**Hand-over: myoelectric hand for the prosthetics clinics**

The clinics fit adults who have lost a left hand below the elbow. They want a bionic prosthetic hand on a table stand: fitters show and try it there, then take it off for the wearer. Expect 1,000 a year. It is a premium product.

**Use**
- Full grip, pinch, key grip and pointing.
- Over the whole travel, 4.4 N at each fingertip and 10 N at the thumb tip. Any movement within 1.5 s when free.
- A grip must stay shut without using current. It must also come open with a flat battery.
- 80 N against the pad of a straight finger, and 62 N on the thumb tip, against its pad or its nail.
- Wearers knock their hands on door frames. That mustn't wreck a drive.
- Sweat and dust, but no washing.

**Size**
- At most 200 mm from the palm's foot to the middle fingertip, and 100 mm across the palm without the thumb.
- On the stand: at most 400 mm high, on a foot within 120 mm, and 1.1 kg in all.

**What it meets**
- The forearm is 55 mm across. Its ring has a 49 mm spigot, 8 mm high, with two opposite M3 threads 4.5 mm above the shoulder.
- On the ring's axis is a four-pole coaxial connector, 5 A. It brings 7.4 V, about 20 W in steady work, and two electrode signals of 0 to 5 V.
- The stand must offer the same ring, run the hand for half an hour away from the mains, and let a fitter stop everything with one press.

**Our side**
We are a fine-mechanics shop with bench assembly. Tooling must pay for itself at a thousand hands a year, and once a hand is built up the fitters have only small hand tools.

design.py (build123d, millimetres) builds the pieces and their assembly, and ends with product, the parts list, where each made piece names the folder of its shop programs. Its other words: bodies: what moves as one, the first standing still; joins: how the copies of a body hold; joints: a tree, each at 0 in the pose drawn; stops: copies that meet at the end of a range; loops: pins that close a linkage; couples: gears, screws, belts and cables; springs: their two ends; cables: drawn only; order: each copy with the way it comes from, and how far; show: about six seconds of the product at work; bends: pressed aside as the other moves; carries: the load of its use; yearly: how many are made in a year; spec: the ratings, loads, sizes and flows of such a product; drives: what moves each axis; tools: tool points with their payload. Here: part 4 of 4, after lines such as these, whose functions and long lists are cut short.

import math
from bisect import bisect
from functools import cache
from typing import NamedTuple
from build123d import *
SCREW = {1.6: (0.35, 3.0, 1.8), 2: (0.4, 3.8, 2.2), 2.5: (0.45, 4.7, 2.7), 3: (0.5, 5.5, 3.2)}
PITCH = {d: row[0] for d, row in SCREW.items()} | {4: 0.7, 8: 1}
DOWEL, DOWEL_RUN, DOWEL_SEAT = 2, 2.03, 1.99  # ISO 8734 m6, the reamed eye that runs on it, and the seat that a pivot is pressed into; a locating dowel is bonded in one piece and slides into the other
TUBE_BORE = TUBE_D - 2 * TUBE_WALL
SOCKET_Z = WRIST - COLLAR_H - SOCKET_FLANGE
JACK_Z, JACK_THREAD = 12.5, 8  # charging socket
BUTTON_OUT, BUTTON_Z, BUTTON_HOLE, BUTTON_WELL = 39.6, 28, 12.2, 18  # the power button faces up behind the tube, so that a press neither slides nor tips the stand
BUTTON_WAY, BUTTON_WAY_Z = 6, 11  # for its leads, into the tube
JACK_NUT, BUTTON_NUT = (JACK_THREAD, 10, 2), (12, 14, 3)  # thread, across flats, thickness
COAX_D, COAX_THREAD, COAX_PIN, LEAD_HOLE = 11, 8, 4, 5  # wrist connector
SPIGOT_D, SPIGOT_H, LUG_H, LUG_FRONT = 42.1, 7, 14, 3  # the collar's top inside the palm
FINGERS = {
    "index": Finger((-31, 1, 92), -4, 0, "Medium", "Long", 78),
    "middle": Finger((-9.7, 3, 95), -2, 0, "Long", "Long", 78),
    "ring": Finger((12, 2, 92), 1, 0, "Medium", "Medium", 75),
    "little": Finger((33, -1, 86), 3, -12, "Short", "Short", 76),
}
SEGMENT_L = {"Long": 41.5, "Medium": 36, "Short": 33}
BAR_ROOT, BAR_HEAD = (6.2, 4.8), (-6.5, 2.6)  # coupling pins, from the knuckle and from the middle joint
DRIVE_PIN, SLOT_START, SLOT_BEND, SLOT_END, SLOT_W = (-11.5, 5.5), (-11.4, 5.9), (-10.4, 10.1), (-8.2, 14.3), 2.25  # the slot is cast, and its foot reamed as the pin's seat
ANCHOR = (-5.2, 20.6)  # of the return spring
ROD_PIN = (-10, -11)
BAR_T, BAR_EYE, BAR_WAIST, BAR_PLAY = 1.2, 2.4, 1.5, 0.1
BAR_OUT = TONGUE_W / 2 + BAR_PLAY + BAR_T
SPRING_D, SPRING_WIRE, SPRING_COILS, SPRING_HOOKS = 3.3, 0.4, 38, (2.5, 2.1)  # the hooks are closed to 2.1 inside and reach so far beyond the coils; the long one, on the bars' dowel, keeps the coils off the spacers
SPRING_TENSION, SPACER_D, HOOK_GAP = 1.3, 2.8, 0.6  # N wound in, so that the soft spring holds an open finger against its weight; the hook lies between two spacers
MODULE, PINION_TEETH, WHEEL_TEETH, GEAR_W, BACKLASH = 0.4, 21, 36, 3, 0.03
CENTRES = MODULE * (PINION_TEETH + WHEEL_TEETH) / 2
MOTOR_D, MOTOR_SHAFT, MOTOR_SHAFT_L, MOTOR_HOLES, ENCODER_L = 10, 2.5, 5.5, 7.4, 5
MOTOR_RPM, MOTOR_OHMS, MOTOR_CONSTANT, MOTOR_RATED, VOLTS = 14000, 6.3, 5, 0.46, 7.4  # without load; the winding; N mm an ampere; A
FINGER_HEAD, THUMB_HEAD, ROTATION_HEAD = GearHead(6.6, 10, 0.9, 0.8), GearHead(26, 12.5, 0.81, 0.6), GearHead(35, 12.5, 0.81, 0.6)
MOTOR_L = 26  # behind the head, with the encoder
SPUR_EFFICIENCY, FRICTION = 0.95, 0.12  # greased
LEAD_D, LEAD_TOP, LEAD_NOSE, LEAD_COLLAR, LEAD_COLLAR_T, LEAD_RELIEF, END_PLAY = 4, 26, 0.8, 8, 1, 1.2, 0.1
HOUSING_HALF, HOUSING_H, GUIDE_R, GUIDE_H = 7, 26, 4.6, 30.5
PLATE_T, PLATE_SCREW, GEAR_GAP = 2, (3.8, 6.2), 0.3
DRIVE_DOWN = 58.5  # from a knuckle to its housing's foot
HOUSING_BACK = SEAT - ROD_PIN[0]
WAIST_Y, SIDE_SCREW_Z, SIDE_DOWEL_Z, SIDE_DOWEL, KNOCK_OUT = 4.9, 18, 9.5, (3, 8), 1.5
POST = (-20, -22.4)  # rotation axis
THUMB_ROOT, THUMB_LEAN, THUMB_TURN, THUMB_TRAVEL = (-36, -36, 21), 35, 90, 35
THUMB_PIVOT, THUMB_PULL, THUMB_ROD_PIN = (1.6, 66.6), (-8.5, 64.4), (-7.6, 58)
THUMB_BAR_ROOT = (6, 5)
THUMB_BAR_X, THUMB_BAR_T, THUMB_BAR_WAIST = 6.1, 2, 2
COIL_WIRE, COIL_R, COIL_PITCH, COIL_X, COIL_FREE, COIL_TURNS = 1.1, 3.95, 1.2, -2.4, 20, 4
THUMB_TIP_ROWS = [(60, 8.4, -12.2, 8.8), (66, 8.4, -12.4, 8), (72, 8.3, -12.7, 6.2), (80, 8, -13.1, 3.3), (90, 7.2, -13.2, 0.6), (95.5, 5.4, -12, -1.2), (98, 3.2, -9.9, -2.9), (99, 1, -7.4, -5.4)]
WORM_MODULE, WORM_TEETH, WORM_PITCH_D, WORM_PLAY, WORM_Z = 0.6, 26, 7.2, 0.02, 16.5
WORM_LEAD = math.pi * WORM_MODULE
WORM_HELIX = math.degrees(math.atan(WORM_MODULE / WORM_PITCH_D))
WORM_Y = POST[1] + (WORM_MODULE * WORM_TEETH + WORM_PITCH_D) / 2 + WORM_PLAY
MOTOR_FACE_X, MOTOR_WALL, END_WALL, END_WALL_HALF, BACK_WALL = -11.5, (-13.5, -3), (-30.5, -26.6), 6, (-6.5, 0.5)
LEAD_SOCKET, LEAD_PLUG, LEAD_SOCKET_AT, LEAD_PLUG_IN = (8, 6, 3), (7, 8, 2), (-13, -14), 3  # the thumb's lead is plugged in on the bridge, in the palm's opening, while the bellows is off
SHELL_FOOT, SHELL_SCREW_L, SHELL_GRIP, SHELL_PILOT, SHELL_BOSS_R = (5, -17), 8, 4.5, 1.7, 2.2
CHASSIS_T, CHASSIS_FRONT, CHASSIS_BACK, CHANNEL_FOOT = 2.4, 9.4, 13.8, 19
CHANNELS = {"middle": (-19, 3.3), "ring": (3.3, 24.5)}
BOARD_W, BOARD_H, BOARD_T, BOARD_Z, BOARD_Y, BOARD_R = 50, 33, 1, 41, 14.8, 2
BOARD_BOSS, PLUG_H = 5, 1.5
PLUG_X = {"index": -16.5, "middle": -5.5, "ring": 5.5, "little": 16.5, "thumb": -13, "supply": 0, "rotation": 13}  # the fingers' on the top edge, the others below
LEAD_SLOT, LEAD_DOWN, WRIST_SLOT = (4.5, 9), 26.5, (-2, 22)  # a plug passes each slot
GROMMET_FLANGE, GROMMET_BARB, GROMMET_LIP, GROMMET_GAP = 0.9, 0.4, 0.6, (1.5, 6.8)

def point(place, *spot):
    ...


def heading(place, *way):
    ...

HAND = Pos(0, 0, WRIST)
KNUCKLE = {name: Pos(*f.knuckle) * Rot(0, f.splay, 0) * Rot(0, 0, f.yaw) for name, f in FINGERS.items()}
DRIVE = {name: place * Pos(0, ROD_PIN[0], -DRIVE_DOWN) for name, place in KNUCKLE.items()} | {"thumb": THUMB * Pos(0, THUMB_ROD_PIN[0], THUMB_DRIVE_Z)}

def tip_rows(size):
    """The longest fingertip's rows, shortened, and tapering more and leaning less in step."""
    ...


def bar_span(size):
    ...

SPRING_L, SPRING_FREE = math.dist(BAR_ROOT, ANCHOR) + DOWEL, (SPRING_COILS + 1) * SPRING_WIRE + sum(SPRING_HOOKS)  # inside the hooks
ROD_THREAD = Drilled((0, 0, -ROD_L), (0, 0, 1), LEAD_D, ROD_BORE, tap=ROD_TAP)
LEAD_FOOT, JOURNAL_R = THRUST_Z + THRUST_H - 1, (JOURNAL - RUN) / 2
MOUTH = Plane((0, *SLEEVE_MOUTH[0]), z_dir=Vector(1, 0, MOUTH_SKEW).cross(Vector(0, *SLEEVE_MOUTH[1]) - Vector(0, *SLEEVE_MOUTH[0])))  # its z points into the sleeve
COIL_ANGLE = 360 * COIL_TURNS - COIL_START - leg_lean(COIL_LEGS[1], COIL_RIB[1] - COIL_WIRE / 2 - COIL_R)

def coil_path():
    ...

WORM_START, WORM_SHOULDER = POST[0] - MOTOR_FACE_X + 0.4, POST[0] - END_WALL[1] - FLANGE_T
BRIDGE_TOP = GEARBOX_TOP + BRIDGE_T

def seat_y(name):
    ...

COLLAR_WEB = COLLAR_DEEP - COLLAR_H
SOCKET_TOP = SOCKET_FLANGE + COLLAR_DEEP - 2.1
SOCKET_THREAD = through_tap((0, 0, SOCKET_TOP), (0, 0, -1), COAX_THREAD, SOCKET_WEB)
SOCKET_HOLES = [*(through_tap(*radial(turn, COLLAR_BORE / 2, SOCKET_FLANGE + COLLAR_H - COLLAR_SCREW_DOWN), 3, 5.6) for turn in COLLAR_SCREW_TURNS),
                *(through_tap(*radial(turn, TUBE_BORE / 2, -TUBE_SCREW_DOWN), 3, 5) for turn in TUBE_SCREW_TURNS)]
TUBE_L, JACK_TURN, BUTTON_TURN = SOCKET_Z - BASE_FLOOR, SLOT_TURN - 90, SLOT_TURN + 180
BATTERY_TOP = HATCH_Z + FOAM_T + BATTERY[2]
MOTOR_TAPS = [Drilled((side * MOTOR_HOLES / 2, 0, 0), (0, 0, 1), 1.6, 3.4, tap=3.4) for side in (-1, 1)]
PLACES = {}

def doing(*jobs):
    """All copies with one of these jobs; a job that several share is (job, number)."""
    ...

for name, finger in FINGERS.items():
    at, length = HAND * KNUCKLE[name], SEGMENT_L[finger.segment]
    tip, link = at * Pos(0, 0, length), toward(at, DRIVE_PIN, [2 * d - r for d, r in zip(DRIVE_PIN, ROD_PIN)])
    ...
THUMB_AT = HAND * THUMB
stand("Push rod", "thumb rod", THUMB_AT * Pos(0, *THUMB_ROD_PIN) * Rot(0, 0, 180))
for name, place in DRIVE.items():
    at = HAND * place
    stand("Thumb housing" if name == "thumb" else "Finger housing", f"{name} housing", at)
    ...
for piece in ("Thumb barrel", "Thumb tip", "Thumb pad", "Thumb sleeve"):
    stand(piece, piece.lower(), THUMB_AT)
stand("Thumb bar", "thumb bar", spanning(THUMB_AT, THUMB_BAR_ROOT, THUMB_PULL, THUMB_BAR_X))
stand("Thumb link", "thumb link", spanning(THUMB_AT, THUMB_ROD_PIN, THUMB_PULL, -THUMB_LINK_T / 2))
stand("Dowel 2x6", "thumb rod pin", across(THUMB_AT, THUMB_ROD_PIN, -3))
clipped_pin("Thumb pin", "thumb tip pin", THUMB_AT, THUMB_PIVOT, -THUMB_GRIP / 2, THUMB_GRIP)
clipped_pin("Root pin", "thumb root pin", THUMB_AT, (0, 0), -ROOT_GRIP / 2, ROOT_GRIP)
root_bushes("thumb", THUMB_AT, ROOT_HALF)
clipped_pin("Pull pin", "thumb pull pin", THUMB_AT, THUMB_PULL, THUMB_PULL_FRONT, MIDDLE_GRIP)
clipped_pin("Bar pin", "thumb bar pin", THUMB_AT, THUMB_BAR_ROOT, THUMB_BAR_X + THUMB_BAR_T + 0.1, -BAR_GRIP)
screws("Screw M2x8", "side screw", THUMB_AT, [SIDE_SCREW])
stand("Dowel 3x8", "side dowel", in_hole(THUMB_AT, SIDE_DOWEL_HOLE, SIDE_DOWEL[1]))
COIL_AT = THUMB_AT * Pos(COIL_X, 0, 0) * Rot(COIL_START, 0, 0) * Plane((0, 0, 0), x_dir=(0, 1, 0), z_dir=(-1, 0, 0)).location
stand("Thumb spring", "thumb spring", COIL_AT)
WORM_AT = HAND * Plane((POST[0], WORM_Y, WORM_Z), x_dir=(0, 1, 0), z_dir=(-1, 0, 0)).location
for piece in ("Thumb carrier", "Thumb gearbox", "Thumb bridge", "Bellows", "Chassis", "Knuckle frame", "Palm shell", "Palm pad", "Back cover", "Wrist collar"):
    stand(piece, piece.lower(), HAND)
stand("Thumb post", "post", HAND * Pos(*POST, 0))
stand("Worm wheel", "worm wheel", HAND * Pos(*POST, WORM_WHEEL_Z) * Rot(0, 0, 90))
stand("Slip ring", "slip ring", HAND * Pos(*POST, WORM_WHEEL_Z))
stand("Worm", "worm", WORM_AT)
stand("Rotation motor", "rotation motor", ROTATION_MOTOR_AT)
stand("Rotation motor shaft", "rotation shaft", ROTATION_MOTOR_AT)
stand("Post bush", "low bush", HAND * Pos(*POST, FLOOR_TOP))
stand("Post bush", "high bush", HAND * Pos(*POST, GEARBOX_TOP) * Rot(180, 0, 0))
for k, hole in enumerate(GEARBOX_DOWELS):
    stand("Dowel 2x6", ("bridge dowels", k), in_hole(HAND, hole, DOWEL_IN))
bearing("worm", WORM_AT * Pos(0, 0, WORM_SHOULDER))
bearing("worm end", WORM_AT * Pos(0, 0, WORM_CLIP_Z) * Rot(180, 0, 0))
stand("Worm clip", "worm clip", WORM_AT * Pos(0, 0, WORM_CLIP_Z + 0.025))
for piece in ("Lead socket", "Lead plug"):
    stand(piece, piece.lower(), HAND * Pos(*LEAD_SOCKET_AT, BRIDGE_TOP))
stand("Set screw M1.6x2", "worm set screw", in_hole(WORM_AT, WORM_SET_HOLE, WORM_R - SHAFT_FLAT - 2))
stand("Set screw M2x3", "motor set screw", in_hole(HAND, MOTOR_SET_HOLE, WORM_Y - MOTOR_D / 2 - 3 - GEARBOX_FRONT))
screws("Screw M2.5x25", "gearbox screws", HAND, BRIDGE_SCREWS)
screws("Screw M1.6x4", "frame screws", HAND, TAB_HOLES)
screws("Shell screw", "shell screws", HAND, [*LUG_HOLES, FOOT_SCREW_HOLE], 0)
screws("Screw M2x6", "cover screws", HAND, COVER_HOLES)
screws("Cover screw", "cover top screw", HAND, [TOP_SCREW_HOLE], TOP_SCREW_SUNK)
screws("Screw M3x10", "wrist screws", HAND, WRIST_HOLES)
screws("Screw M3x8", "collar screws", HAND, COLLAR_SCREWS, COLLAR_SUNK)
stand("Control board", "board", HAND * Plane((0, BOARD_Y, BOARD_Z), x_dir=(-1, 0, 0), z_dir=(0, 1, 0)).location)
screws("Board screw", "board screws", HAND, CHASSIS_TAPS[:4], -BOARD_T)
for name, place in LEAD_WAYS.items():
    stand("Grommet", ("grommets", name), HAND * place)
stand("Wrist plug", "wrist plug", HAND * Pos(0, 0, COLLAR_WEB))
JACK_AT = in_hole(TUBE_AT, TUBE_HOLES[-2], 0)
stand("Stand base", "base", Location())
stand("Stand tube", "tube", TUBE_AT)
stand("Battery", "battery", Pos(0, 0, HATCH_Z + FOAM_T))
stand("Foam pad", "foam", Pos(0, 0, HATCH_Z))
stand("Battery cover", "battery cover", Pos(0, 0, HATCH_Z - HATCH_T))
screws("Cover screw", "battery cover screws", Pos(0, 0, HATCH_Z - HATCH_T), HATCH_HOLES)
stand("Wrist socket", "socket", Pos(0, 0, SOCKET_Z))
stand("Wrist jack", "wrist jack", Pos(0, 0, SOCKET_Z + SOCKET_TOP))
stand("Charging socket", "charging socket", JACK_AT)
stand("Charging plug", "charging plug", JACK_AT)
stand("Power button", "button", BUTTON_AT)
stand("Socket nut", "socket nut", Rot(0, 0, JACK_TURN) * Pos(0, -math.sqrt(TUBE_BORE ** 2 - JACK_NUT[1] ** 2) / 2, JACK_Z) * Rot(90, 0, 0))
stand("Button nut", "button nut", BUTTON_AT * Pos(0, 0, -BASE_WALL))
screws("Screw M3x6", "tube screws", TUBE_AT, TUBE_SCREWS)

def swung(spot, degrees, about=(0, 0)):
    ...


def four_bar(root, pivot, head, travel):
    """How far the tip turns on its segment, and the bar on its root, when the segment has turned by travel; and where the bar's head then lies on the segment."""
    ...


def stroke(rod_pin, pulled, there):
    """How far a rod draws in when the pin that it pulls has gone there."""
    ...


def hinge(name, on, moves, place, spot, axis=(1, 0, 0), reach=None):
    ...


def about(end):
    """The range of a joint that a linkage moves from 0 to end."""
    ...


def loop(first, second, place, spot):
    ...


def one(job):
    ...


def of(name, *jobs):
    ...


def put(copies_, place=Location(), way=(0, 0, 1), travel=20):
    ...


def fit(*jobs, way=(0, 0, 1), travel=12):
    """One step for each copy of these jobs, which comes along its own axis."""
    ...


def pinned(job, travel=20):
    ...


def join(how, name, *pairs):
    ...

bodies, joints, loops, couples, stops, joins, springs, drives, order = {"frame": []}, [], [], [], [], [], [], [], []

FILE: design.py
UP, DOWN, NEAR, FAR_SIDE, FRONT, BACK = (0, 0, 1), (0, 0, -1), (-1, 0, 0), (1, 0, 0), (0, -1, 0), (0, 1, 0)


def head_torque(head, amps):
    return MOTOR_CONSTANT * amps * head.ratio * head.efficiency


def rod_pull(head, amps):
    """In N. The thread's lead angle is less than half its friction angle, so the rod holds without current."""
    flank_d = LEAD_D - 0.65 * PITCH[LEAD_D]
    slope = math.tan(math.atan(PITCH[LEAD_D] / (math.pi * flank_d)) + math.atan(FRICTION / math.cos(math.radians(30))))
    return head_torque(head, amps) * WHEEL_TEETH / PINION_TEETH * SPUR_EFFICIENCY / (slope * flank_d / 2)


# A drive's speed is that of a digit which closes freely; at its rated torque a motor keeps 0.6 of its idle speed
FREE_RPM = 0.95 * MOTOR_RPM


def rod_drive(name, head, rod_stroke, travel, lever, spring):
    """Rated on this lever, less the N mm of the spring that opens the digit."""
    rod_speed = FREE_RPM / 60 / head.ratio * PINION_TEETH / WHEEL_TEETH * PITCH[LEAD_D]
    rated, peak = (round((rod_pull(head, amps) * lever - spring) / 1000, 2) for amps in (MOTOR_RATED, head.amps))
    return {"joint": name, "by": of(name, "motor", "shaft"), "rated": rated, "peak": peak, "speed": round(travel * rod_speed / rod_stroke)}


def spring_torque(angle):
    """In N mm, of a finger's return spring about the knuckle."""
    (y0, z0), (y1, z1) = BAR_ROOT, swung(ANCHOR, angle)
    span, rate = math.hypot(y1 - y0, z1 - z0), 71000 * SPRING_WIRE ** 4 / (8 * (SPRING_D - SPRING_WIRE) ** 3 * SPRING_COILS)
    return (SPRING_TENSION + rate * (span + DOWEL - SPRING_FREE)) * (y0 * z1 - z0 * y1) / span


def worm_torque(amps):
    lead = math.radians(WORM_HELIX)
    return round(head_torque(ROTATION_HEAD, amps) * WORM_TEETH * math.tan(lead) / math.tan(lead + math.atan(FRICTION / math.cos(math.radians(20)))) / 1000, 2)


def screw_drive(name, on, travel):
    """Bodies, joints and gearing of one drive, and the steps that build it."""
    at = HAND * DRIVE[name]
    bodies[f"{name} rod"] = of(name, "rod", "rod pin")
    bodies[f"{name} screw"] = of(name, "lead screw", "shaft washer", "wheel")
    bodies[f"{name} rotor"] = of(name, "shaft", "pinion")
    joints.extend([{"name": f"{name} rod", "type": "slide", "on": on, "moves": f"{name} rod", "at": point(at, 0, 0, HOUSING_H), "axis": heading(at, *DOWN), "range": about(travel)},
                   hinge(f"{name} screw", on, f"{name} screw", at, (0, 0, 0), UP), hinge(f"{name} rotor", on, f"{name} rotor", at, (0, CENTRES, 1), UP)])
    stops.append({"joint": f"{name} rod", "at": 0, "between": of(name, "rod") + of(name, "key")})
    couples.extend([{"follows": f"{name} screw", "drive": f"{name} rod", "ratio": 360 / PITCH[LEAD_D], "between": of(name, "lead screw") + of(name, "rod")},
                    {"follows": f"{name} rotor", "drive": f"{name} screw", "ratio": -WHEEL_TEETH / PINION_TEETH, "between": of(name, "pinion") + of(name, "wheel")}])
    joins.extend(join("press", name, ("bush", "plate"), ("key", "housing"), ("rod pin", "rod")) + join("glue", name, ("pinion", "shaft"), ("wheel", "lead screw")))
    return [{"group": f"{name} plate", "steps": [{"put": of(name, "plate")}, put(of(name, "bush"), at, UP, 6)]},
            {"put": of(name, "housing")}, put(of(name, "key"), at, FRONT, 10), put(of(name, "rod"), at, DOWN, 55), put(of(name, "shaft washer", "housing washer"), at, DOWN, 12), put(of(name, "lead screw"), at, DOWN, 32),
            put([f"@{name} plate"], at, DOWN, 8), put(of(name, "motor", "shaft"), at, UP, 40), put(of(name, "plate screws"), at, DOWN, 8), put(of(name, "wheel"), at, DOWN, 8), put(of(name, "pinion"), at, DOWN, 8)]


order += [{"put": doing("chassis")}, put(doing("knuckle frame"), way=FRONT, travel=40), *fit("frame screws")]
for name, finger in reversed(FINGERS.items()):
    at, length = HAND * KNUCKLE[name], SEGMENT_L[finger.segment]
    head = bar_span(finger.segment)[1]
    tip_turn, bar_turn, _ = four_bar(BAR_ROOT, (0, length), head, finger.travel)
    bodies[f"{name} segment"] = of(name, "segment", "near bush", "far bush", "anchor", "knuckle pin", "knuckle pin clip", "middle pin", "middle pin clip")
    bodies[f"{name} tip"] = of(name, "tip", "pad", "bar pin", "bar pin clip")
    bodies[f"{name} link"] = of(name, "fork", "tongue", "fork pin", "drive pin")
    rod_stroke = stroke(ROD_PIN, DRIVE_PIN, swung(DRIVE_PIN, finger.travel))
    plate_group, *drive_steps = screw_drive(name, "frame", rod_stroke)
    joints += [hinge(name, "frame", f"{name} segment", at, (0, 0, 0), reach=[0, finger.travel]), hinge(f"{name} tip", f"{name} segment", f"{name} tip", at, (0, 0, length), reach=about(tip_turn)),
               hinge(f"{name} link", f"{name} rod", f"{name} link", at, (0, *ROD_PIN), reach=[-14, 5])]
    for bar, x in ((f"{name} near bar", BAR_T / 2 - BAR_OUT), (f"{name} far bar", BAR_OUT - BAR_T / 2)):
        bodies[bar] = doing(bar)
        joints.append(hinge(bar, "frame", bar, at, (x, *BAR_ROOT), reach=about(bar_turn)))
        loops.append(loop(bar, f"{name} tip", at * Pos(x, 0, 0), head))
    loops.append(loop(f"{name} link", f"{name} segment", at, DRIVE_PIN))  # half a bore: the return spring holds the overload slot's foot on the pin, which leaves it when the finger is knocked shut
    joins += join("press", name, ("bar dowel", "bracket"), ("anchor", "segment"), ("fork pin", "fork"), ("fork pin", "tongue"), ("drive pin", "fork")) + join("overmould", name, ("pad", "tip"))
    joins += join("glue", name, ("foot dowel", "bracket"), ("near bush", "segment"), ("far bush", "segment"))
    joins += join("snap", name, *((f"{pin} pin clip", f"{pin} pin") for pin in ("knuckle", "middle", "bar")))
    spring_at = PLACES["Return spring"][f"{name} spring"]
    springs.append({"copy": one(f"{name} spring"), "from": ["frame", point(spring_at, 0, 0, 0)], "to": [f"{name} segment", point(spring_at, 0, 0, SPRING_L)]})
    drives.append(rod_drive(name, FINGER_HEAD, rod_stroke, finger.travel, rod_stroke / math.radians(finger.travel), spring_torque(finger.travel / 2)))
    way_in = [(0, 0, CHANNEL_FOOT + PLATE_T + 0.5 + DRIVE_DOWN - finger.knuckle[2]), (0, CHASSIS_FRONT - seat_y(name) - 0.05, 0), (0, 0, -95)] if name in CHANNELS else [(0, 0, -110)]
    order += [
        {"group": f"{name} tip", "steps": [{"put": of(name, "tip")}, put(of(name, "pad"), at, FRONT)]},
        {"group": f"{name} segment", "steps": [{"put": of(name, "segment")}, put(of(name, "near bush"), at, NEAR, 5), put(of(name, "far bush"), at, FAR_SIDE, 5)]},
        {"group": f"{name} finger", "steps": [
            {"put": of(name, "bracket")}, put(of(name, "foot dowel"), at, BACK), put(of(name, "near bar", "far bar"), at, UP), put(of(name, "near spacer", "far spacer"), at, BACK), put(of(name, "spring"), spring_at, UP, 30), put(of(name, "bar dowel"), at, NEAR),
            put([f"@{name} segment"], at, (0, -0.2, 1), 55), *pinned(f"{name} knuckle pin"), put(of(name, "anchor"), at, NEAR), put([f"@{name} tip"], at, UP), *pinned(f"{name} middle pin"), *pinned(f"{name} bar pin"),
            put(of(name, "fork"), at, FRONT), put(of(name, "drive pin"), at, NEAR, 14)]},
        {"put": [f"@{name} finger"], "path": [heading(at, 0, -CHASSIS_T, 0), heading(at, 0, 0, 40)]},
        put(of(name, "bracket screws"), at, FRONT) | {"aside": dict.fromkeys(of(name, "fork", "drive pin"), heading(at, 0, *(b - a for a, b in zip(DRIVE_PIN, SLOT_BEND))))},  # the fork is lifted along its slot
        plate_group, {"group": f"{name} drive", "steps": [*drive_steps, put(of(name, "tongue"), at, UP), put(of(name, "rod pin"), at, NEAR)]},
        {"put": [f"@{name} drive"], "path": [heading(at, *move) for move in way_in]}, put(of(name, "housing screws"), at, BACK), put(of(name, "fork pin"), at, NEAR, 8)]

THUMB_TIP_TURN, THUMB_BAR_TURN, THUMB_PULLED = four_bar(THUMB_BAR_ROOT, THUMB_PIVOT, THUMB_PULL, THUMB_TRAVEL)
bodies["carrier"] = doing("thumb carrier", "post", "slip ring", "worm wheel", "thumb root pin", "thumb root pin clip")
bodies["worm"] = doing("worm", "worm set screw", "rotation shaft", "worm inner", "worm end inner", "worm clip")
bodies["thumb barrel"] = doing("thumb barrel", "thumb sleeve", "side screw", "side dowel") + of("thumb", "near bush", "far bush", "housing", "key", "bush", "housing washer", "plate", "plate screws", "motor", "tip pin", "tip pin clip")
bodies["thumb tip"] = of("thumb", "tip", "pad", "pull pin", "pull pin clip")

bodies["thumb bar"] = of("thumb", "bar", "bar pin", "bar pin clip")
bodies["thumb link"] = of("thumb", "link")
# Turned across the palm, the thumb meets the pad before its flexion ends, and stops there on its current limit; the range is that of the free thumb
joints += [hinge("thumb rotation", "frame", "carrier", HAND, (*POST, WORM_Z), UP, [0, THUMB_TURN]), hinge("worm", "frame", "worm", WORM_AT, (0, 0, WORM_SHOULDER), UP),
           hinge("thumb", "carrier", "thumb barrel", THUMB_AT, (0, 0, 0), reach=[0, THUMB_TRAVEL]), hinge("thumb tip", "thumb barrel", "thumb tip", THUMB_AT, (0, *THUMB_PIVOT), reach=about(THUMB_TIP_TURN)),
           hinge("thumb bar", "carrier", "thumb bar", THUMB_AT, (THUMB_BAR_X, *THUMB_BAR_ROOT), reach=about(THUMB_BAR_TURN))]
THUMB_STROKE = stroke(THUMB_ROD_PIN, THUMB_PULL, THUMB_PULLED)
thumb_plate_group, *thumb_steps = screw_drive("thumb", "thumb barrel", THUMB_STROKE)
joints.append(hinge("thumb link", "thumb rod", "thumb link", THUMB_AT, (0, *THUMB_ROD_PIN), reach=[-30, 5]))
loops += [loop("thumb bar", "thumb tip", THUMB_AT * Pos(THUMB_BAR_X, 0, 0), THUMB_PULL), loop("thumb link", "thumb tip", THUMB_AT, THUMB_PULL)]
couples.append({"follows": "worm", "drive": "thumb rotation", "ratio": -WORM_TEETH, "between": doing("worm") + doing("worm wheel")})
stops += [{"joint": "thumb rotation", "at": end, "between": doing("thumb carrier") + doing("thumb gearbox")} for end in (0, THUMB_TURN)]
springs.append({"copy": one("thumb spring"), "from": ["carrier", point(COIL_AT, *coil_path() @ 0)], "to": ["thumb barrel", point(COIL_AT, *coil_path() @ 1)]})
# The thumb is rated where it is weakest: in its last degree of flexion, with the spring wound up
THUMB_LEVER = (THUMB_STROKE - stroke(THUMB_ROD_PIN, THUMB_PULL, four_bar(THUMB_BAR_ROOT, THUMB_PIVOT, THUMB_PULL, THUMB_TRAVEL - 1)[2])) / math.radians(1)
COIL_TORQUE = 193000 * COIL_WIRE ** 4 / (128 * COIL_R * COIL_ANGLE / 360) * math.radians(COIL_FREE + THUMB_TRAVEL)
drives += [rod_drive("thumb", THUMB_HEAD, THUMB_STROKE, THUMB_TRAVEL, THUMB_LEVER, COIL_TORQUE),
           {"joint": "thumb rotation", "by": of("rotation", "motor", "shaft"), "rated": worm_torque(MOTOR_RATED), "peak": worm_torque(ROTATION_HEAD.amps), "speed": round(6 * FREE_RPM / ROTATION_HEAD.ratio / WORM_TEETH)}]
joins += join("press", "", ("post", "thumb carrier"), ("slip ring", "thumb carrier"), ("slip ring", "worm wheel"), ("low bush", "thumb gearbox"), ("high bush", "thumb bridge"),
              ("worm", "worm inner"), ("worm", "worm end inner"), ("worm outer", "thumb gearbox"), ("worm end outer", "thumb gearbox"), ("lead plug", "lead socket"))
joins += [[pin, one("thumb gearbox"), "glue"] for pin in doing("bridge dowels")]
joins += join("press", "", ("thumb sleeve", "thumb barrel"), ("charging plug", "charging socket"))  # the sleeve is stretched on, and the plug held by a spring contact
joins += join("snap", "thumb", *((f"{pin} pin clip", f"{pin} pin") for pin in ("pull", "bar", "tip", "root"))) + join("snap", "", ("worm clip", "worm"))
joins += join("glue", "", ("thumb near bush", "thumb barrel"), ("thumb far bush", "thumb barrel"), ("side dowel", "thumb barrel"))
joins += [[soft, one(hard), "snap"] for job, hard in (("bellows", "palm shell"), ("grommets", "chassis")) for soft in doing(job)]  # silicone lips stretched over an edge
joins += join("overmould", "", ("thumb pad", "thumb tip"), ("palm pad", "palm shell")) + join("glue", "", ("tube", "base"), ("foam", "battery cover"), ("lead socket", "thumb bridge"))
order += [
    {"group": "thumb post", "steps": [{"put": doing("thumb carrier")}, put(doing("slip ring")), put(doing("worm wheel")), put(doing("post"))]},
    {"group": "worm", "steps": [{"put": of("rotation", "motor", "shaft")}, put(doing("worm"), way=NEAR), *fit("worm set screw")]},
    {"group": "bridge", "steps": [{"put": doing("thumb bridge")}, put(doing("high bush"), way=DOWN), put(doing("lead socket"))]},
    {"group": "wrist", "steps": [
        {"put": doing("wrist collar")}, put(doing("wrist plug"), way=DOWN), put(doing("thumb gearbox")), put(doing("low bush")), put(doing("bridge dowels")), {"put": of("worm", "inner", "outer"), "path": [(3, 0, 0), (0, 0, 20)]},
        put(["@thumb post"]), put(["@worm"], way=FAR_SIDE, travel=30) | {"lead": WORM_LEAD, "at": point(WORM_AT, 0, 0, 0)}, *fit("motor set screw"),
        put(of("worm end", "inner", "outer"), way=NEAR), *fit("worm clip", way=NEAR, travel=6), put(["@bridge"]), put(doing("gearbox screws"), travel=30)]},
    put(["@wrist"], way=DOWN, travel=40), *fit("grommets", travel=8), put(doing("wrist screws"), way=BACK), put(doing("board"), way=BACK), put(doing("board screws"), way=BACK),
    {"group": "palm", "steps": [{"put": doing("palm shell")}, put(doing("palm pad"), way=FRONT, travel=40)]},
    {"put": ["@palm"], "path": [(0, -17, 0), (-6, -4.5, 0), (-7, -2, 0), (0, -40, 0)]}, *fit("shell screws", travel=30),
    put(doing("back cover"), way=BACK, travel=30), put(doing("cover screws"), way=BACK), *fit("cover top screw"), *fit("thumb spring"),
    thumb_plate_group, {"group": "thumb drive", "steps": [*thumb_steps, put(doing("thumb link"), THUMB_AT, UP), put(doing("thumb rod pin"), THUMB_AT, NEAR)]},
    {"group": "thumb tip", "steps": [{"put": doing("thumb tip")}, put(doing("thumb pad"), THUMB_AT, FRONT)]},
    {"group": "thumb", "steps": [
        {"put": doing("thumb barrel")}, put(doing("thumb near bush"), THUMB_AT, NEAR, 5), put(doing("thumb far bush"), THUMB_AT, FAR_SIDE, 5),
        put(["@thumb drive"], THUMB_AT, DOWN, 75), put(doing("side dowel"), THUMB_AT, NEAR), put(doing("side screw"), THUMB_AT, NEAR), *fit("thumb bar", way=NEAR, travel=80), put(["@thumb tip"], THUMB_AT, UP),
        *pinned("thumb tip pin"), *pinned("thumb pull pin")]},
    put(["@thumb"], THUMB_AT, UP, 30), *pinned("thumb root pin", 25), *pinned("thumb bar pin", 10), put(doing("lead plug"), way=FRONT),
    {"group": "boot", "steps": [{"put": doing("thumb sleeve")}, put(doing("bellows"), THUMB_AT, -MOUTH.z_dir)]}, put(["@boot"], THUMB_AT, UP, 130),
    {"group": "socket", "steps": [{"put": doing("socket")}, put(doing("wrist jack"))]},
    {"group": "stand", "steps": [
        {"put": doing("tube")}, *fit("charging socket", travel=18), {"put": doing("socket nut"), "path": [heading(JACK_AT, 0, 0, -14), (0, 0, -20)]},
        put(doing("base"), way=DOWN, travel=35), put(doing("battery"), way=DOWN, travel=80), put(doing("foam"), way=DOWN), put(doing("battery cover"), way=DOWN), put(doing("battery cover screws"), way=DOWN),
        *fit("button", travel=32), put(doing("button nut"), way=DOWN, travel=30), put(["@socket"]), *fit("tube screws"), *fit("charging plug", travel=30)]},
    put(["@stand"], way=DOWN), *fit("collar screws")]

# Supply: a protected 2S lithium-ion pack, 7.4 V 2.2 Ah, charged at 8.4 V 1 A through the socket in the base. The latching button lies in its plus lead and is the stop:
# it cuts all drives, and the screws and the worm then hold. The controller opens the hand before the battery runs out, and homes each drive on its stop when the button is pressed again.
# With no power at all, a grip is freed by rolling the sleeve down and turning the thumb's gear wheel at its notch: 6 N at the rim against the thumb's own grip, and 10 mm at the pad for a turn.
# Plus and minus pass the wrist connector to J1; behind the 5 A fuse the battery rail feeds three double bridges (whose shunts allow a finger 0.8 A and a thumb motor 0.6 A),
# and the step-down converter U6, whose 3.3 V rail (0.09 A of its 0.5 A) feeds the controller, the radio and the encoders.
# Commands: when the hand is worn, the wrist connector's other two poles bring the open and close electrodes' signals (0 to 5 V) to J1 and two of the controller's analogue inputs;
# on the stand these poles are free, and the radio U2 hears an electrode armband, which is a product of its own.
# Each motor has one six-core lead (winding, 3.3 V, ground, A, B): index J2 and middle J3 on U3, ring J4 and little J5 on U4, thumb J6 and thumb rotation J7 on U5.
# The thumb's lead has a service loop and parts at a plug on the bridge, which lies open when the bellows' foot is lifted off its rim. The board is lacquered against sweat.
LEAD, CORE, SIGNAL_LEAD = 1.4, 1.3, 1
PLUG_Y, BOARD_TOP, BOARD_FOOT = BOARD_Y + BOARD_T + PLUG_H, BOARD_Z + BOARD_H / 2, BOARD_Z - BOARD_H / 2


def via(spot, way, place=HAND, body="frame"):
    return [body, point(place, *spot), heading(place, *way)]


def cable(d, finish, *through):
    return {"d": d, "finish": finish, "through": list(through)}


def up_to_plug(across_slot, x):
    """Through the grommet above the wrist, and on to a plug at the board's lower edge."""
    slot_x, z = WRIST_SLOT[0] + across_slot, WRIST_SLOT[1]
    aside = [via(((slot_x + x) / 2, PLUG_Y + 0.8, z - 1.5), (x - slot_x, 0, -2))] if abs(x - slot_x) > 5 else []
    return [via((slot_x, CHASSIS_BACK - CHASSIS_T - 1, z), BACK), via((slot_x, CHASSIS_BACK + GROMMET_LIP, z), BACK), *aside, via((x, PLUG_Y, BOARD_FOOT), UP)]


def finger_lead(name):
    at, z = HAND * DRIVE[name], DRIVE_DOWN - LEAD_DOWN
    return cable(LEAD, "black rubber", via((0, CENTRES + MOTOR_D / 2 - 0.3, z), BACK, at), via((0, HOUSING_BACK + 1, z), BACK, at), via((PLUG_X[name], PLUG_Y, BOARD_TOP), DOWN))


def down_to_button(x):
    """Between the battery's pocket and the tube, and out through the tube's wall to a tag of the button."""
    turn, r = Rot(0, 0, BUTTON_TURN), TUBE_BORE / 2 - 1.3
    return [via((x, -r, BATTERY_TOP - 5), DOWN, turn), via((x, -r, BUTTON_WAY_Z + 5), DOWN, turn), via((x, -r - 5, BUTTON_WAY_Z - 0.5), (0, -1, -0.2), turn), via((x, 2.3 - BUTTON_OUT, BUTTON_Z - 20), FRONT, turn)]


JACK_TAGS, WRIST_TAGS = point(JACK_AT, 0, 0, -13), SOCKET_Z + SOCKET_TOP - 12
STAND, (SOCKET_X, SOCKET_Y), PLUG_Z = Location(), LEAD_SOCKET_AT, BRIDGE_TOP + LEAD_SOCKET[2] / 2
cables = [
    *(finger_lead(name) for name in FINGERS),
    cable(LEAD, "black rubber", *(via(spot, way, THUMB_AT, "thumb barrel") for spot, way in (((-4.6, 2.8, 55.5), (-0.4, 0, -1)), ((-7.4, 2.4, 45), DOWN), ((-7.6, 2.4, 17), DOWN), ((-5.5, -5, 7.5), (0.2, -1, -0.5)))),
          via((-24, -42, 24.5), (1, 0.1, -0.3)), via((-16, -32, 25.5), (0.4, 1, 0.3)), via((SOCKET_X, SOCKET_Y - LEAD_SOCKET[1] / 2 + LEAD_PLUG_IN - LEAD_PLUG[1], PLUG_Z), BACK)),
    cable(LEAD, "black rubber", via((SOCKET_X, SOCKET_Y + LEAD_SOCKET[1] / 2, PLUG_Z), BACK), via((-12, -1, PLUG_Z), (0.3, 1, 0)), via((-7, 4, 25), (0.8, 1, -0.7)), *up_to_plug(-2.6, PLUG_X["thumb"])),
    cable(LEAD, "black rubber", via((MOTOR_FACE_X + ROTATION_HEAD.length + MOTOR_L - 2.5, WORM_Y + MOTOR_D / 2 - 0.3, WORM_Z), BACK), via((14, 2, 19), (-1, 0.2, 0.2)), *up_to_plug(2.6, PLUG_X["rotation"])),
    *(cable(d, colour, via((x, 0, COLLAR_WEB + 6.5), UP), via((x, 0, LUG_H), UP), *up_to_plug(x, x)) for d, x, colour in ((CORE, -1.2, "red rubber"), (SIGNAL_LEAD, 0, "grey rubber"), (CORE, 1.2, "black rubber"))),
    cable(CORE, "red rubber", via((1, 9, BATTERY_TOP), UP, STAND), via((2, 17, BATTERY_TOP + 7), BACK, STAND), *down_to_button(-1)),
    cable(CORE, "red rubber", via((-1, 0, WRIST_TAGS), DOWN, STAND), via((-4, 22, BATTERY_TOP + 15), DOWN, STAND), *down_to_button(1)),
    cable(CORE, "black rubber", via((4, -9, BATTERY_TOP), UP, STAND), via((7, -7, BATTERY_TOP + 30), UP, STAND), via((1, 0, WRIST_TAGS), UP, STAND)),
    *(cable(CORE, colour, via((JACK_TAGS[0] - 1, JACK_TAGS[1] + y, JACK_Z + 3), (0.2, 0, 1), STAND), via((-14, y, 40), UP, STAND), via((-14, y, BATTERY_TOP + 4), UP, STAND), via((-3, 8 + y, BATTERY_TOP + 4), DOWN, STAND), via((-3, 8 + y, BATTERY_TOP), DOWN, STAND))
      for y, colour in ((-1, "red rubber"), (1, "black rubber"))),
    cable(3.6, "black rubber", via((0, 0, 19), UP, JACK_AT), via((-80, -2, 14), (-1, 0.4, 0), STAND), via((-125, 42, 1.8), (-0.6, 1, 0), STAND)),
]


def made(name, material, finish, **more):
    return {name: {"folder": name.lower().replace(" ", "_"), "material": material, "finish": finish, **more}}


def thread(male, d, start, end, pitch=None):
    return {"male": male, "d": d, "pitch": pitch or PITCH[d], "from": tuple(start), "to": tuple(end)}


def tapped(holes):
    return [thread(False, hole.d, hole.at, Vector(hole.at) + Vector(hole.along) * hole.tap) for hole in holes if hole.tap]


def bought_screw(d, length):
    return {f"Screw M{d}x{length}": {"bought": f"countersunk cross-recess screw ISO 7046 M{d} x {length} A2-70, with locking patch", "material": "stainless steel 304", "finish": "stainless steel",
                                     "threads": [thread(True, d, (0, 0, (d - SCREW[d][1]) / 2), (0, 0, -length))]}}


def bought_motor(name, head, grams):
    unit = (f"coreless planetary gear motor 10 mm, {VOLTS} V, {head.ratio}:1, {MOTOR_RPM / head.ratio:.0f} rpm idle, {head_torque(head, MOTOR_RATED) / 1000:.3f} N m at {MOTOR_RATED} A, "
            f"{VOLTS / MOTOR_OHMS:.1f} A stalled, with magnetic encoder")
    return {name: {"bought": unit, "material": "steel", "finish": "stainless steel", "grams": grams, "threads": tapped(MOTOR_TAPS)}, f"{name} shaft": {"bought": unit, "material": "steel", "finish": "steel", "grams": 0.3}}


def bought_dowel(d, length):
    return {f"Dowel {d}x{length}": {"bought": f"hardened dowel pin {d} m6 x {length}, stainless steel C1, ISO 8734", "material": "stainless steel 420", "finish": STEEL}}


TOUGH, CAST_LIGHT, SPRING_STEEL = "alloy steel 42CrMo4", "aluminium A356", "stainless spring steel 301"
SATIN, SAGE, STEEL, LIGHT = "#c4bbb2 paint", "#929a7e rubber", "stainless steel", "aluminium"
pieces = {
    **made("Stand base", "ABS", "#ff8c05 plastic"), **made("Stand tube", "PVC", "#f1f0f2 plastic"),
    **made("Wrist socket", "aluminium 6061-T6", LIGHT, threads=tapped([SOCKET_THREAD, *SOCKET_HOLES])), **made("Wrist collar", "aluminium 6061-T6", "nickel"),
    **made("Chassis", "aluminium 7075-T6", LIGHT), **made("Knuckle frame", CAST_LIGHT, "nickel"), **made("Palm shell", "PC", "dark grey plastic"), **made("Palm pad", "silicone", SAGE),
    **made("Back cover", "PC-ABS", SATIN), **made("Control board", "FR4", "green plastic"), **made("Knuckle bracket", TOUGH, "nickel"),
    **made("Knuckle pin", TOUGH, "nickel"), **made("Middle pin", TOUGH, "nickel"), **made("Root pin", TOUGH, "nickel"), **made("Root bush", "phosphor bronze", "bronze"),
    **made("Bar pin", TOUGH, "nickel"), **made("Thumb pin", TOUGH, "nickel"), **made("Pull pin", TOUGH, "nickel"), **made("Bar spacer", "brass C360", "brass"),
    **made("Return spring", SPRING_STEEL, STEEL), **made("Thumb spring", SPRING_STEEL, STEEL), **made("Screw bush", "phosphor bronze", "bronze"), **made("Post bush", "phosphor bronze", "bronze"),
    **made("Drive fork", TOUGH, "nickel"), **made("Drive tongue", TOUGH, "nickel"), **made("Push rod", "brass C360", "brass", threads=tapped([ROD_THREAD])),
    **made("Lead screw", TOUGH, "nickel", threads=[thread(True, LEAD_D, (0, 0, LEAD_FOOT + LEAD_RELIEF), (0, 0, LEAD_TOP))]),
    **made("Gear wheel", "aluminium 7075-T6", LIGHT), **made("Pinion", "stainless steel 303", STEEL), **made("Gear plate", "aluminium 7075-T6", LIGHT), **made("Thumb plate", "wear steel 450 HB", "nickel"),
    **made("Finger housing", "aluminium 6061-T6", LIGHT), **made("Thumb housing", "aluminium 6061-T6", LIGHT), **made("Thumb barrel", CAST_LIGHT, "nickel"), **made("Thumb tip", CAST_LIGHT, "nickel"),
    **made("Thumb pad", "silicone", SAGE), **made("Thumb bar", SPRING_STEEL, STEEL), **made("Thumb link", "stainless steel 304", STEEL), **made("Thumb sleeve", "silicone", SAGE), **made("Bellows", "silicone", SAGE),
    **made("Thumb carrier", TOUGH, "nickel"), **made("Thumb post", TOUGH, "steel"), **made("Worm wheel", "phosphor bronze", "bronze"), **made("Worm", "stainless steel 303", STEEL),
    **made("Thumb gearbox", "aluminium 6061-T6", LIGHT), **made("Thumb bridge", "aluminium 6061-T6", LIGHT), **made("Grommet", "silicone", "black rubber"), **made("Battery cover", "stainless steel 304", STEEL),
    **bought_motor("Finger motor", FINGER_HEAD, 15), **bought_motor("Thumb motor", THUMB_HEAD, 17), **bought_motor("Rotation motor", ROTATION_HEAD, 17),
    **{f"Thrust bearing {part} washer": {"bought": "thrust ball bearing F6-12M, 6 x 12 x 4.5, 1.59 kN static", "material": "steel", "finish": "steel", "grams": grams} for part, grams in (("shaft", 1.4), ("housing", 0.8))},
    "Spring pin": {"bought": "slotted spring pin ISO 8752 2 x 6, heavy duty, stainless steel C, 2.82 kN", "material": "stainless steel 420", "finish": STEEL, "grams": 0.09, "flexible": True},
    **{f"Bearing F684 {part}": {"bought": "flanged ball bearing F684, 4 x 9 x 2.5", "material": "steel", "finish": "steel", "grams": grams} for part, grams in (("inner", 0.17), ("outer", 0.53))},
    "Slip ring": {"bought": "tolerance ring 8 x 9 x 5, stainless, as a torque limiter of 1.2 N m", "material": "stainless steel 304", "finish": STEEL, "grams": 0.2},
    **{f"Lead {part}": {"bought": f"wire-to-wire {part}, 6 poles, 1 mm pitch, keyed, 1 A", "material": "plastic", "finish": "ivory plastic", "grams": 0.1} for part in ("socket", "plug")},
    "Screw M3x8": {"bought": "ISO10642 M3x8", "finish": STEEL},
    "Bracket screw": {"bought": "countersunk cross-recess screw M2 x 6, alloy steel 12.9, nickel plated, with locking patch", "material": "steel", "finish": "nickel", "threads": [thread(True, 2, (0, 0, -0.9), (0, 0, -6))]},
    "Foam pad": {"bought": "self-adhesive foam pad 15 x 25 x 3", "material": "foam", "finish": "black rubber", "grams": 0.1},
    "Cover screw": {"bought": "countersunk thread-forming screw for plastics 2 x 6", "material": "stainless steel 304", "finish": STEEL, "threads": [thread(True, 2, (0, 0, -0.9), (0, 0, -6), -0.8)]},
    "Shell screw": {"bought": "pan head thread-forming screw for plastics 2 x 8", "material": "stainless steel 304", "finish": STEEL, "threads": [thread(True, 2, (0, 0, 0), (0, 0, -SHELL_SCREW_L), -0.8)]},
    "Board screw": {"bought": "ISO7045 M2x4"}, **{f"Set screw {size}": {"bought": f"ISO4026 {size}"} for size in ("M1.6x2", "M2x3")},  # each set with threadlocker
    "Clip": {"bought": "DIN6799 1.9"}, "Worm clip": {"bought": "DIN6799 3.2"},
    "Wrist plug": {"bought": "coaxial wrist plug, 4 poles, 12 V 5 A, M8 x 1", "material": "brass", "finish": "gold", "grams": 2.5, "threads": [thread(True, COAX_THREAD, (0, 0, 0), (0, 0, 4.4))]},
    "Wrist jack": {"bought": "coaxial wrist socket, 4 poles, 12 V 5 A, M8 x 1", "material": "brass", "finish": "gold", "grams": 3, "threads": [thread(True, COAX_THREAD, (0, 0, 0), (0, 0, -6))]},
    "Battery": {"bought": "lithium-ion battery pack 2S 18650, 7.4 V 2.2 Ah, with protection board, resettable fuse and plug", "material": "plastic", "finish": "blue plastic", "grams": 95},
    "Charging socket": {"bought": "DC barrel panel socket 5.5 x 2.1, M8 x 1, 12 V 2 A", "material": "brass", "finish": "nickel", "grams": 3, "threads": [thread(True, JACK_THREAD, (0, 0, 0), (0, 0, -8))]},
    "Socket nut": {"bought": "panel nut M8 x 1", "material": "brass", "finish": "nickel", "grams": 0.6, "threads": [thread(False, JACK_THREAD, (0, 0, 0), (0, 0, -JACK_NUT[2]))]},
    "Charging plug": {"bought": "DC barrel plug 5.5 x 2.1 on the lead of an 8.4 V 1 A charger", "material": "plastic", "finish": "black plastic", "grams": 4},
    "Power button": {"bought": "panel push button switch 12 mm, latching, flush, 5 A", "material": "stainless steel 304", "finish": STEEL, "grams": 6, "threads": [thread(True, 12, (0, 0, 0), (0, 0, -12), 0.75)]},
    "Button nut": {"bought": "panel nut M12 x 0.75", "material": "brass", "finish": "nickel", "grams": 1.1, "threads": [thread(False, 12, (0, 0, 0), (0, 0, -3), 0.75)]},
}
for size in SEGMENT_L:
    pieces |= made(f"{size} segment", CAST_LIGHT, "nickel") | made(f"{size} tip core", CAST_LIGHT, "nickel") | made(f"{size} tip pad", "silicone", SAGE) | made(f"{size} bar", "stainless steel 304", STEEL)
for size in ((1.6, 4), (1.6, 5), (2, 5), (2, 6), (2, 8), (2.5, 25), (3, 6), (3, 10)):
    pieces |= bought_screw(*size)
for size in ((2, 4), (2, 6), (2, 10), (2, 12), SIDE_DOWEL):
    pieces |= bought_dowel(*size)


def fingertip(name):
    z, _, y0, _ = tip_rows(FINGERS[name].tip)[-4]
    return point(PLACES[f"{FINGERS[name].tip} tip pad"][f"{name} pad"], 0, y0, z)


FINGER_LOAD, THUMB_LOAD = 80, 62  # N
THUMB_TOUCH = point(THUMB_AT, 0, *THUMB_TIP_ROWS[4][2::-2])


def grip(share, **more):
    return {name: round(finger.travel * share) for name, finger in FINGERS.items()} | more


product = {
    "name": "Myoelectric prosthetic hand on its stand",
    "yearly": 1000,
    "pieces": pieces,
    "bodies": bodies,
    "joins": joins,
    "joints": joints,
    "loops": loops,
    "couples": couples,
    "stops": stops,
    "springs": springs,
    "bends": [[one("bellows"), one(job)] for job in ("thumb sleeve", "thumb barrel", "thumb carrier", "thumb root pin", "thumb bar pin")],
    "drives": drives,
    "tools": [*({"on": one(f"{name} pad"), "at": fingertip(name), "payload_kg": 0.45} for name in FINGERS), {"on": one("thumb pad"), "at": THUMB_TOUCH, "payload_kg": 1}],
    "cables": cables,
    "order": order,
    # The load is rated for the hand when worn, square to the pad of a straight finger; on the stand it needs the base screwed to the table, since a loose stand tips under a side load like this
    "carries": [{"on": [one("middle tip")], "newtons": FINGER_LOAD, "way": BACK}],
    "show": [
        {"move": {"thumb rotation": 73}, "seconds": 1.1},
        {"move": {"index": 45, "middle": 42, "thumb": 10}, "seconds": 0.9},
        {"move": grip(0, thumb=0), "seconds": 0.8},
        {"move": grip(1, **{"thumb rotation": 0, "index": 60}), "seconds": 1.3},
        {"move": {"thumb": 20}, "seconds": 0.7},
        {"move": {"index": 0, "thumb": 0}, "seconds": 1},
        {"move": grip(0), "seconds": 1.3},
    ],
    "spec": {"grams": 950, "volts": VOLTS, "watts": 20, "loads": [{"on": one("thumb tip"), "newtons": THUMB_LOAD, "way": heading(THUMB_AT, *BACK), "at": THUMB_TOUCH}]},
}
